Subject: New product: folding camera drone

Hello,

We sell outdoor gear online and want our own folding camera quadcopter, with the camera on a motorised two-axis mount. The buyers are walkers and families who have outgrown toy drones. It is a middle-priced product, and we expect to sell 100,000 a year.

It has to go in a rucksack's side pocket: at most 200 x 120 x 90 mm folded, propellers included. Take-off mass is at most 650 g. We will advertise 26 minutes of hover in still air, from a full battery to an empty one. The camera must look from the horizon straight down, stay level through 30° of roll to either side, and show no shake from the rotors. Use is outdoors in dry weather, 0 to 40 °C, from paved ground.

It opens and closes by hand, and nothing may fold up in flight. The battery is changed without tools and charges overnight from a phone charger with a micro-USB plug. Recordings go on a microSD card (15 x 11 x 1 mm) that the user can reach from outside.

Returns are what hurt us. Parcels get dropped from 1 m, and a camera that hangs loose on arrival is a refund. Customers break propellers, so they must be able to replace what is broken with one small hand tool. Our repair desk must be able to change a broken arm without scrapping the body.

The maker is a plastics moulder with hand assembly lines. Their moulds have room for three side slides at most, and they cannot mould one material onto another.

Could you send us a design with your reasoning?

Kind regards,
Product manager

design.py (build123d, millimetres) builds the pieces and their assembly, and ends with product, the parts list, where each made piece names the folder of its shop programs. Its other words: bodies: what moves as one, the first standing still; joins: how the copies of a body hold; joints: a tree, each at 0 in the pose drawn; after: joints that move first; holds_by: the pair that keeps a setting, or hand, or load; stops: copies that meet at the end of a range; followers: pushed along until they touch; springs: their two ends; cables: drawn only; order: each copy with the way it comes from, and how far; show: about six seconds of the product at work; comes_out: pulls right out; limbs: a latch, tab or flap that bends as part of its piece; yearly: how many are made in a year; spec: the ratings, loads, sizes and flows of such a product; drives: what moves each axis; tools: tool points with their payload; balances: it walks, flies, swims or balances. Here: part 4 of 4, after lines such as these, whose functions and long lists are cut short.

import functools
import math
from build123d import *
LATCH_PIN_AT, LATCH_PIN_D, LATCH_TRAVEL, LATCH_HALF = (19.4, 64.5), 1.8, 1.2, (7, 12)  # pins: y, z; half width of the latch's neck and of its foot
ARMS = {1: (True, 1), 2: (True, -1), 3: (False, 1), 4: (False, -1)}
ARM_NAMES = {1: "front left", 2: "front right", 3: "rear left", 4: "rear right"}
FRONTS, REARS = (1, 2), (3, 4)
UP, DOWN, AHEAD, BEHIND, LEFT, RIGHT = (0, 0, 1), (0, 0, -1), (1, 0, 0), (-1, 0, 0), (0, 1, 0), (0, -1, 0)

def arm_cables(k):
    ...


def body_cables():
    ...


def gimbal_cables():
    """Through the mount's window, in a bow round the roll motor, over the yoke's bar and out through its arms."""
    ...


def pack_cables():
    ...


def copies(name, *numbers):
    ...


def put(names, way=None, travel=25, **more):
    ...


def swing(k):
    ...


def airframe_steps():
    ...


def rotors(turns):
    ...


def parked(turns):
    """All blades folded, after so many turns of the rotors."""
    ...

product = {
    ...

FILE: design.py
    # Rails. 11.1 V, 32.5 A at peak and 5.8 A in hover: three cells, the battery board's 40 A fuse, protection and switches, socket, plug, flight board.
    #   5 V, 2 A: step-down converter on the flight board, for video module, gimbal board and satellite module. 3.3 V: regulators on the flight board (also for the compass), the gimbal board and each speed controller.
    # Each rotor: its speed controller, which measures its current and holds it to 8 A, by three phase wires; plus, minus and throttle reach it through the hinge from a latching plug on the flight board. Each light: a switch on that controller, by two wires.
    # Roll and pitch motors (0.25 A) and their Hall sensors: the gimbal board's two drivers, by flexible circuits. Camera: the video module, and its inertial sensor: the gimbal board, by the micro-coaxial bundle.
    # Satellite module, video module and gimbal board: four-core leads to keyed 5 V sockets of one pin-out on the flight board. Compass: a five-core lead to the only five-pin socket.
    # Antennas: coaxial leads, left to the video module, right to the control radio's amplifier.
    # Stop: the button on the battery opens its switches, which cuts every drive.
    "cables": [*[cable for k in ARMS for cable in arm_cables(k)], *body_cables(), *gimbal_cables(), *pack_cables()],
    "order": [
        # Cells, thermistor and socket are soldered to the board in the open; the socket then goes into the tub on its wires, just ahead of the cells
        {"group": "cells", "steps": [put("Battery cell-2"), put("Battery cell-1", RIGHT), put("Battery cell-3", LEFT), put("Cell pad-1", LEFT), put("Cell pad-2", RIGHT), put("Cell thermistor-1", UP), put("Cell foam-1", UP), put("Battery board-1", UP)]},
        {"group": "tub", "steps": [put("Battery tub-1"), put("Battery socket-1", UP, 50), put("@cells", UP, 50), put(copies("Socket screw", 1, 2), DOWN)]},
        put("Battery cover-1"), put(["Power button-1", "Light guide-1"], DOWN, 40),
        *[put(f"{name}-{n}", path=[(0, -side * 9, 0), (0, 0, -30)]) for name in ("Battery latch", "Latch spring", "Latch retainer") for n, side in ((1, 1), (2, -1))], put("@tub", DOWN, 50),
        {"group": "airframe", "steps": airframe_steps()},
        put("@airframe", DOWN, 55, aside={"Battery latch-1": (0, -LATCH_TRAVEL, 0), "Battery latch-2": (0, LATCH_TRAVEL, 0)}),
    ],
    "show": [{"light": True, "seconds": 0.3}, {"move": rotors(2), "seconds": 0.6, "steady": True}, {"move": {**rotors(5), "gimbal pitch": 80}, "seconds": 0.9, "steady": True},
             {"move": {**rotors(8), "gimbal pitch": -30, "gimbal roll": 30}, "seconds": 0.9, "steady": True}, {"move": {**rotors(11), "gimbal pitch": 0, "gimbal roll": -30}, "seconds": 0.9, "steady": True},
             {"move": {**rotors(12), "gimbal roll": 0}, "seconds": 0.5}, {"move": parked(12), "seconds": 0.4},
             *[{"move": {f"{ARM_NAMES[k]} fold": shut * swing(k) for k in arms}, "seconds": 0.5} for arms, shut in ((REARS, 1), (FRONTS, 1), (FRONTS, 0), (REARS, 0))],
             {"move": {**dict.fromkeys(parked(12), 0), **rotors(12)}, "seconds": 0.4}],
    "spec": {"grams": 585, "volts": 11.1, "watts": 64, "run_hours": 0.43, "use": "outdoor"},
}
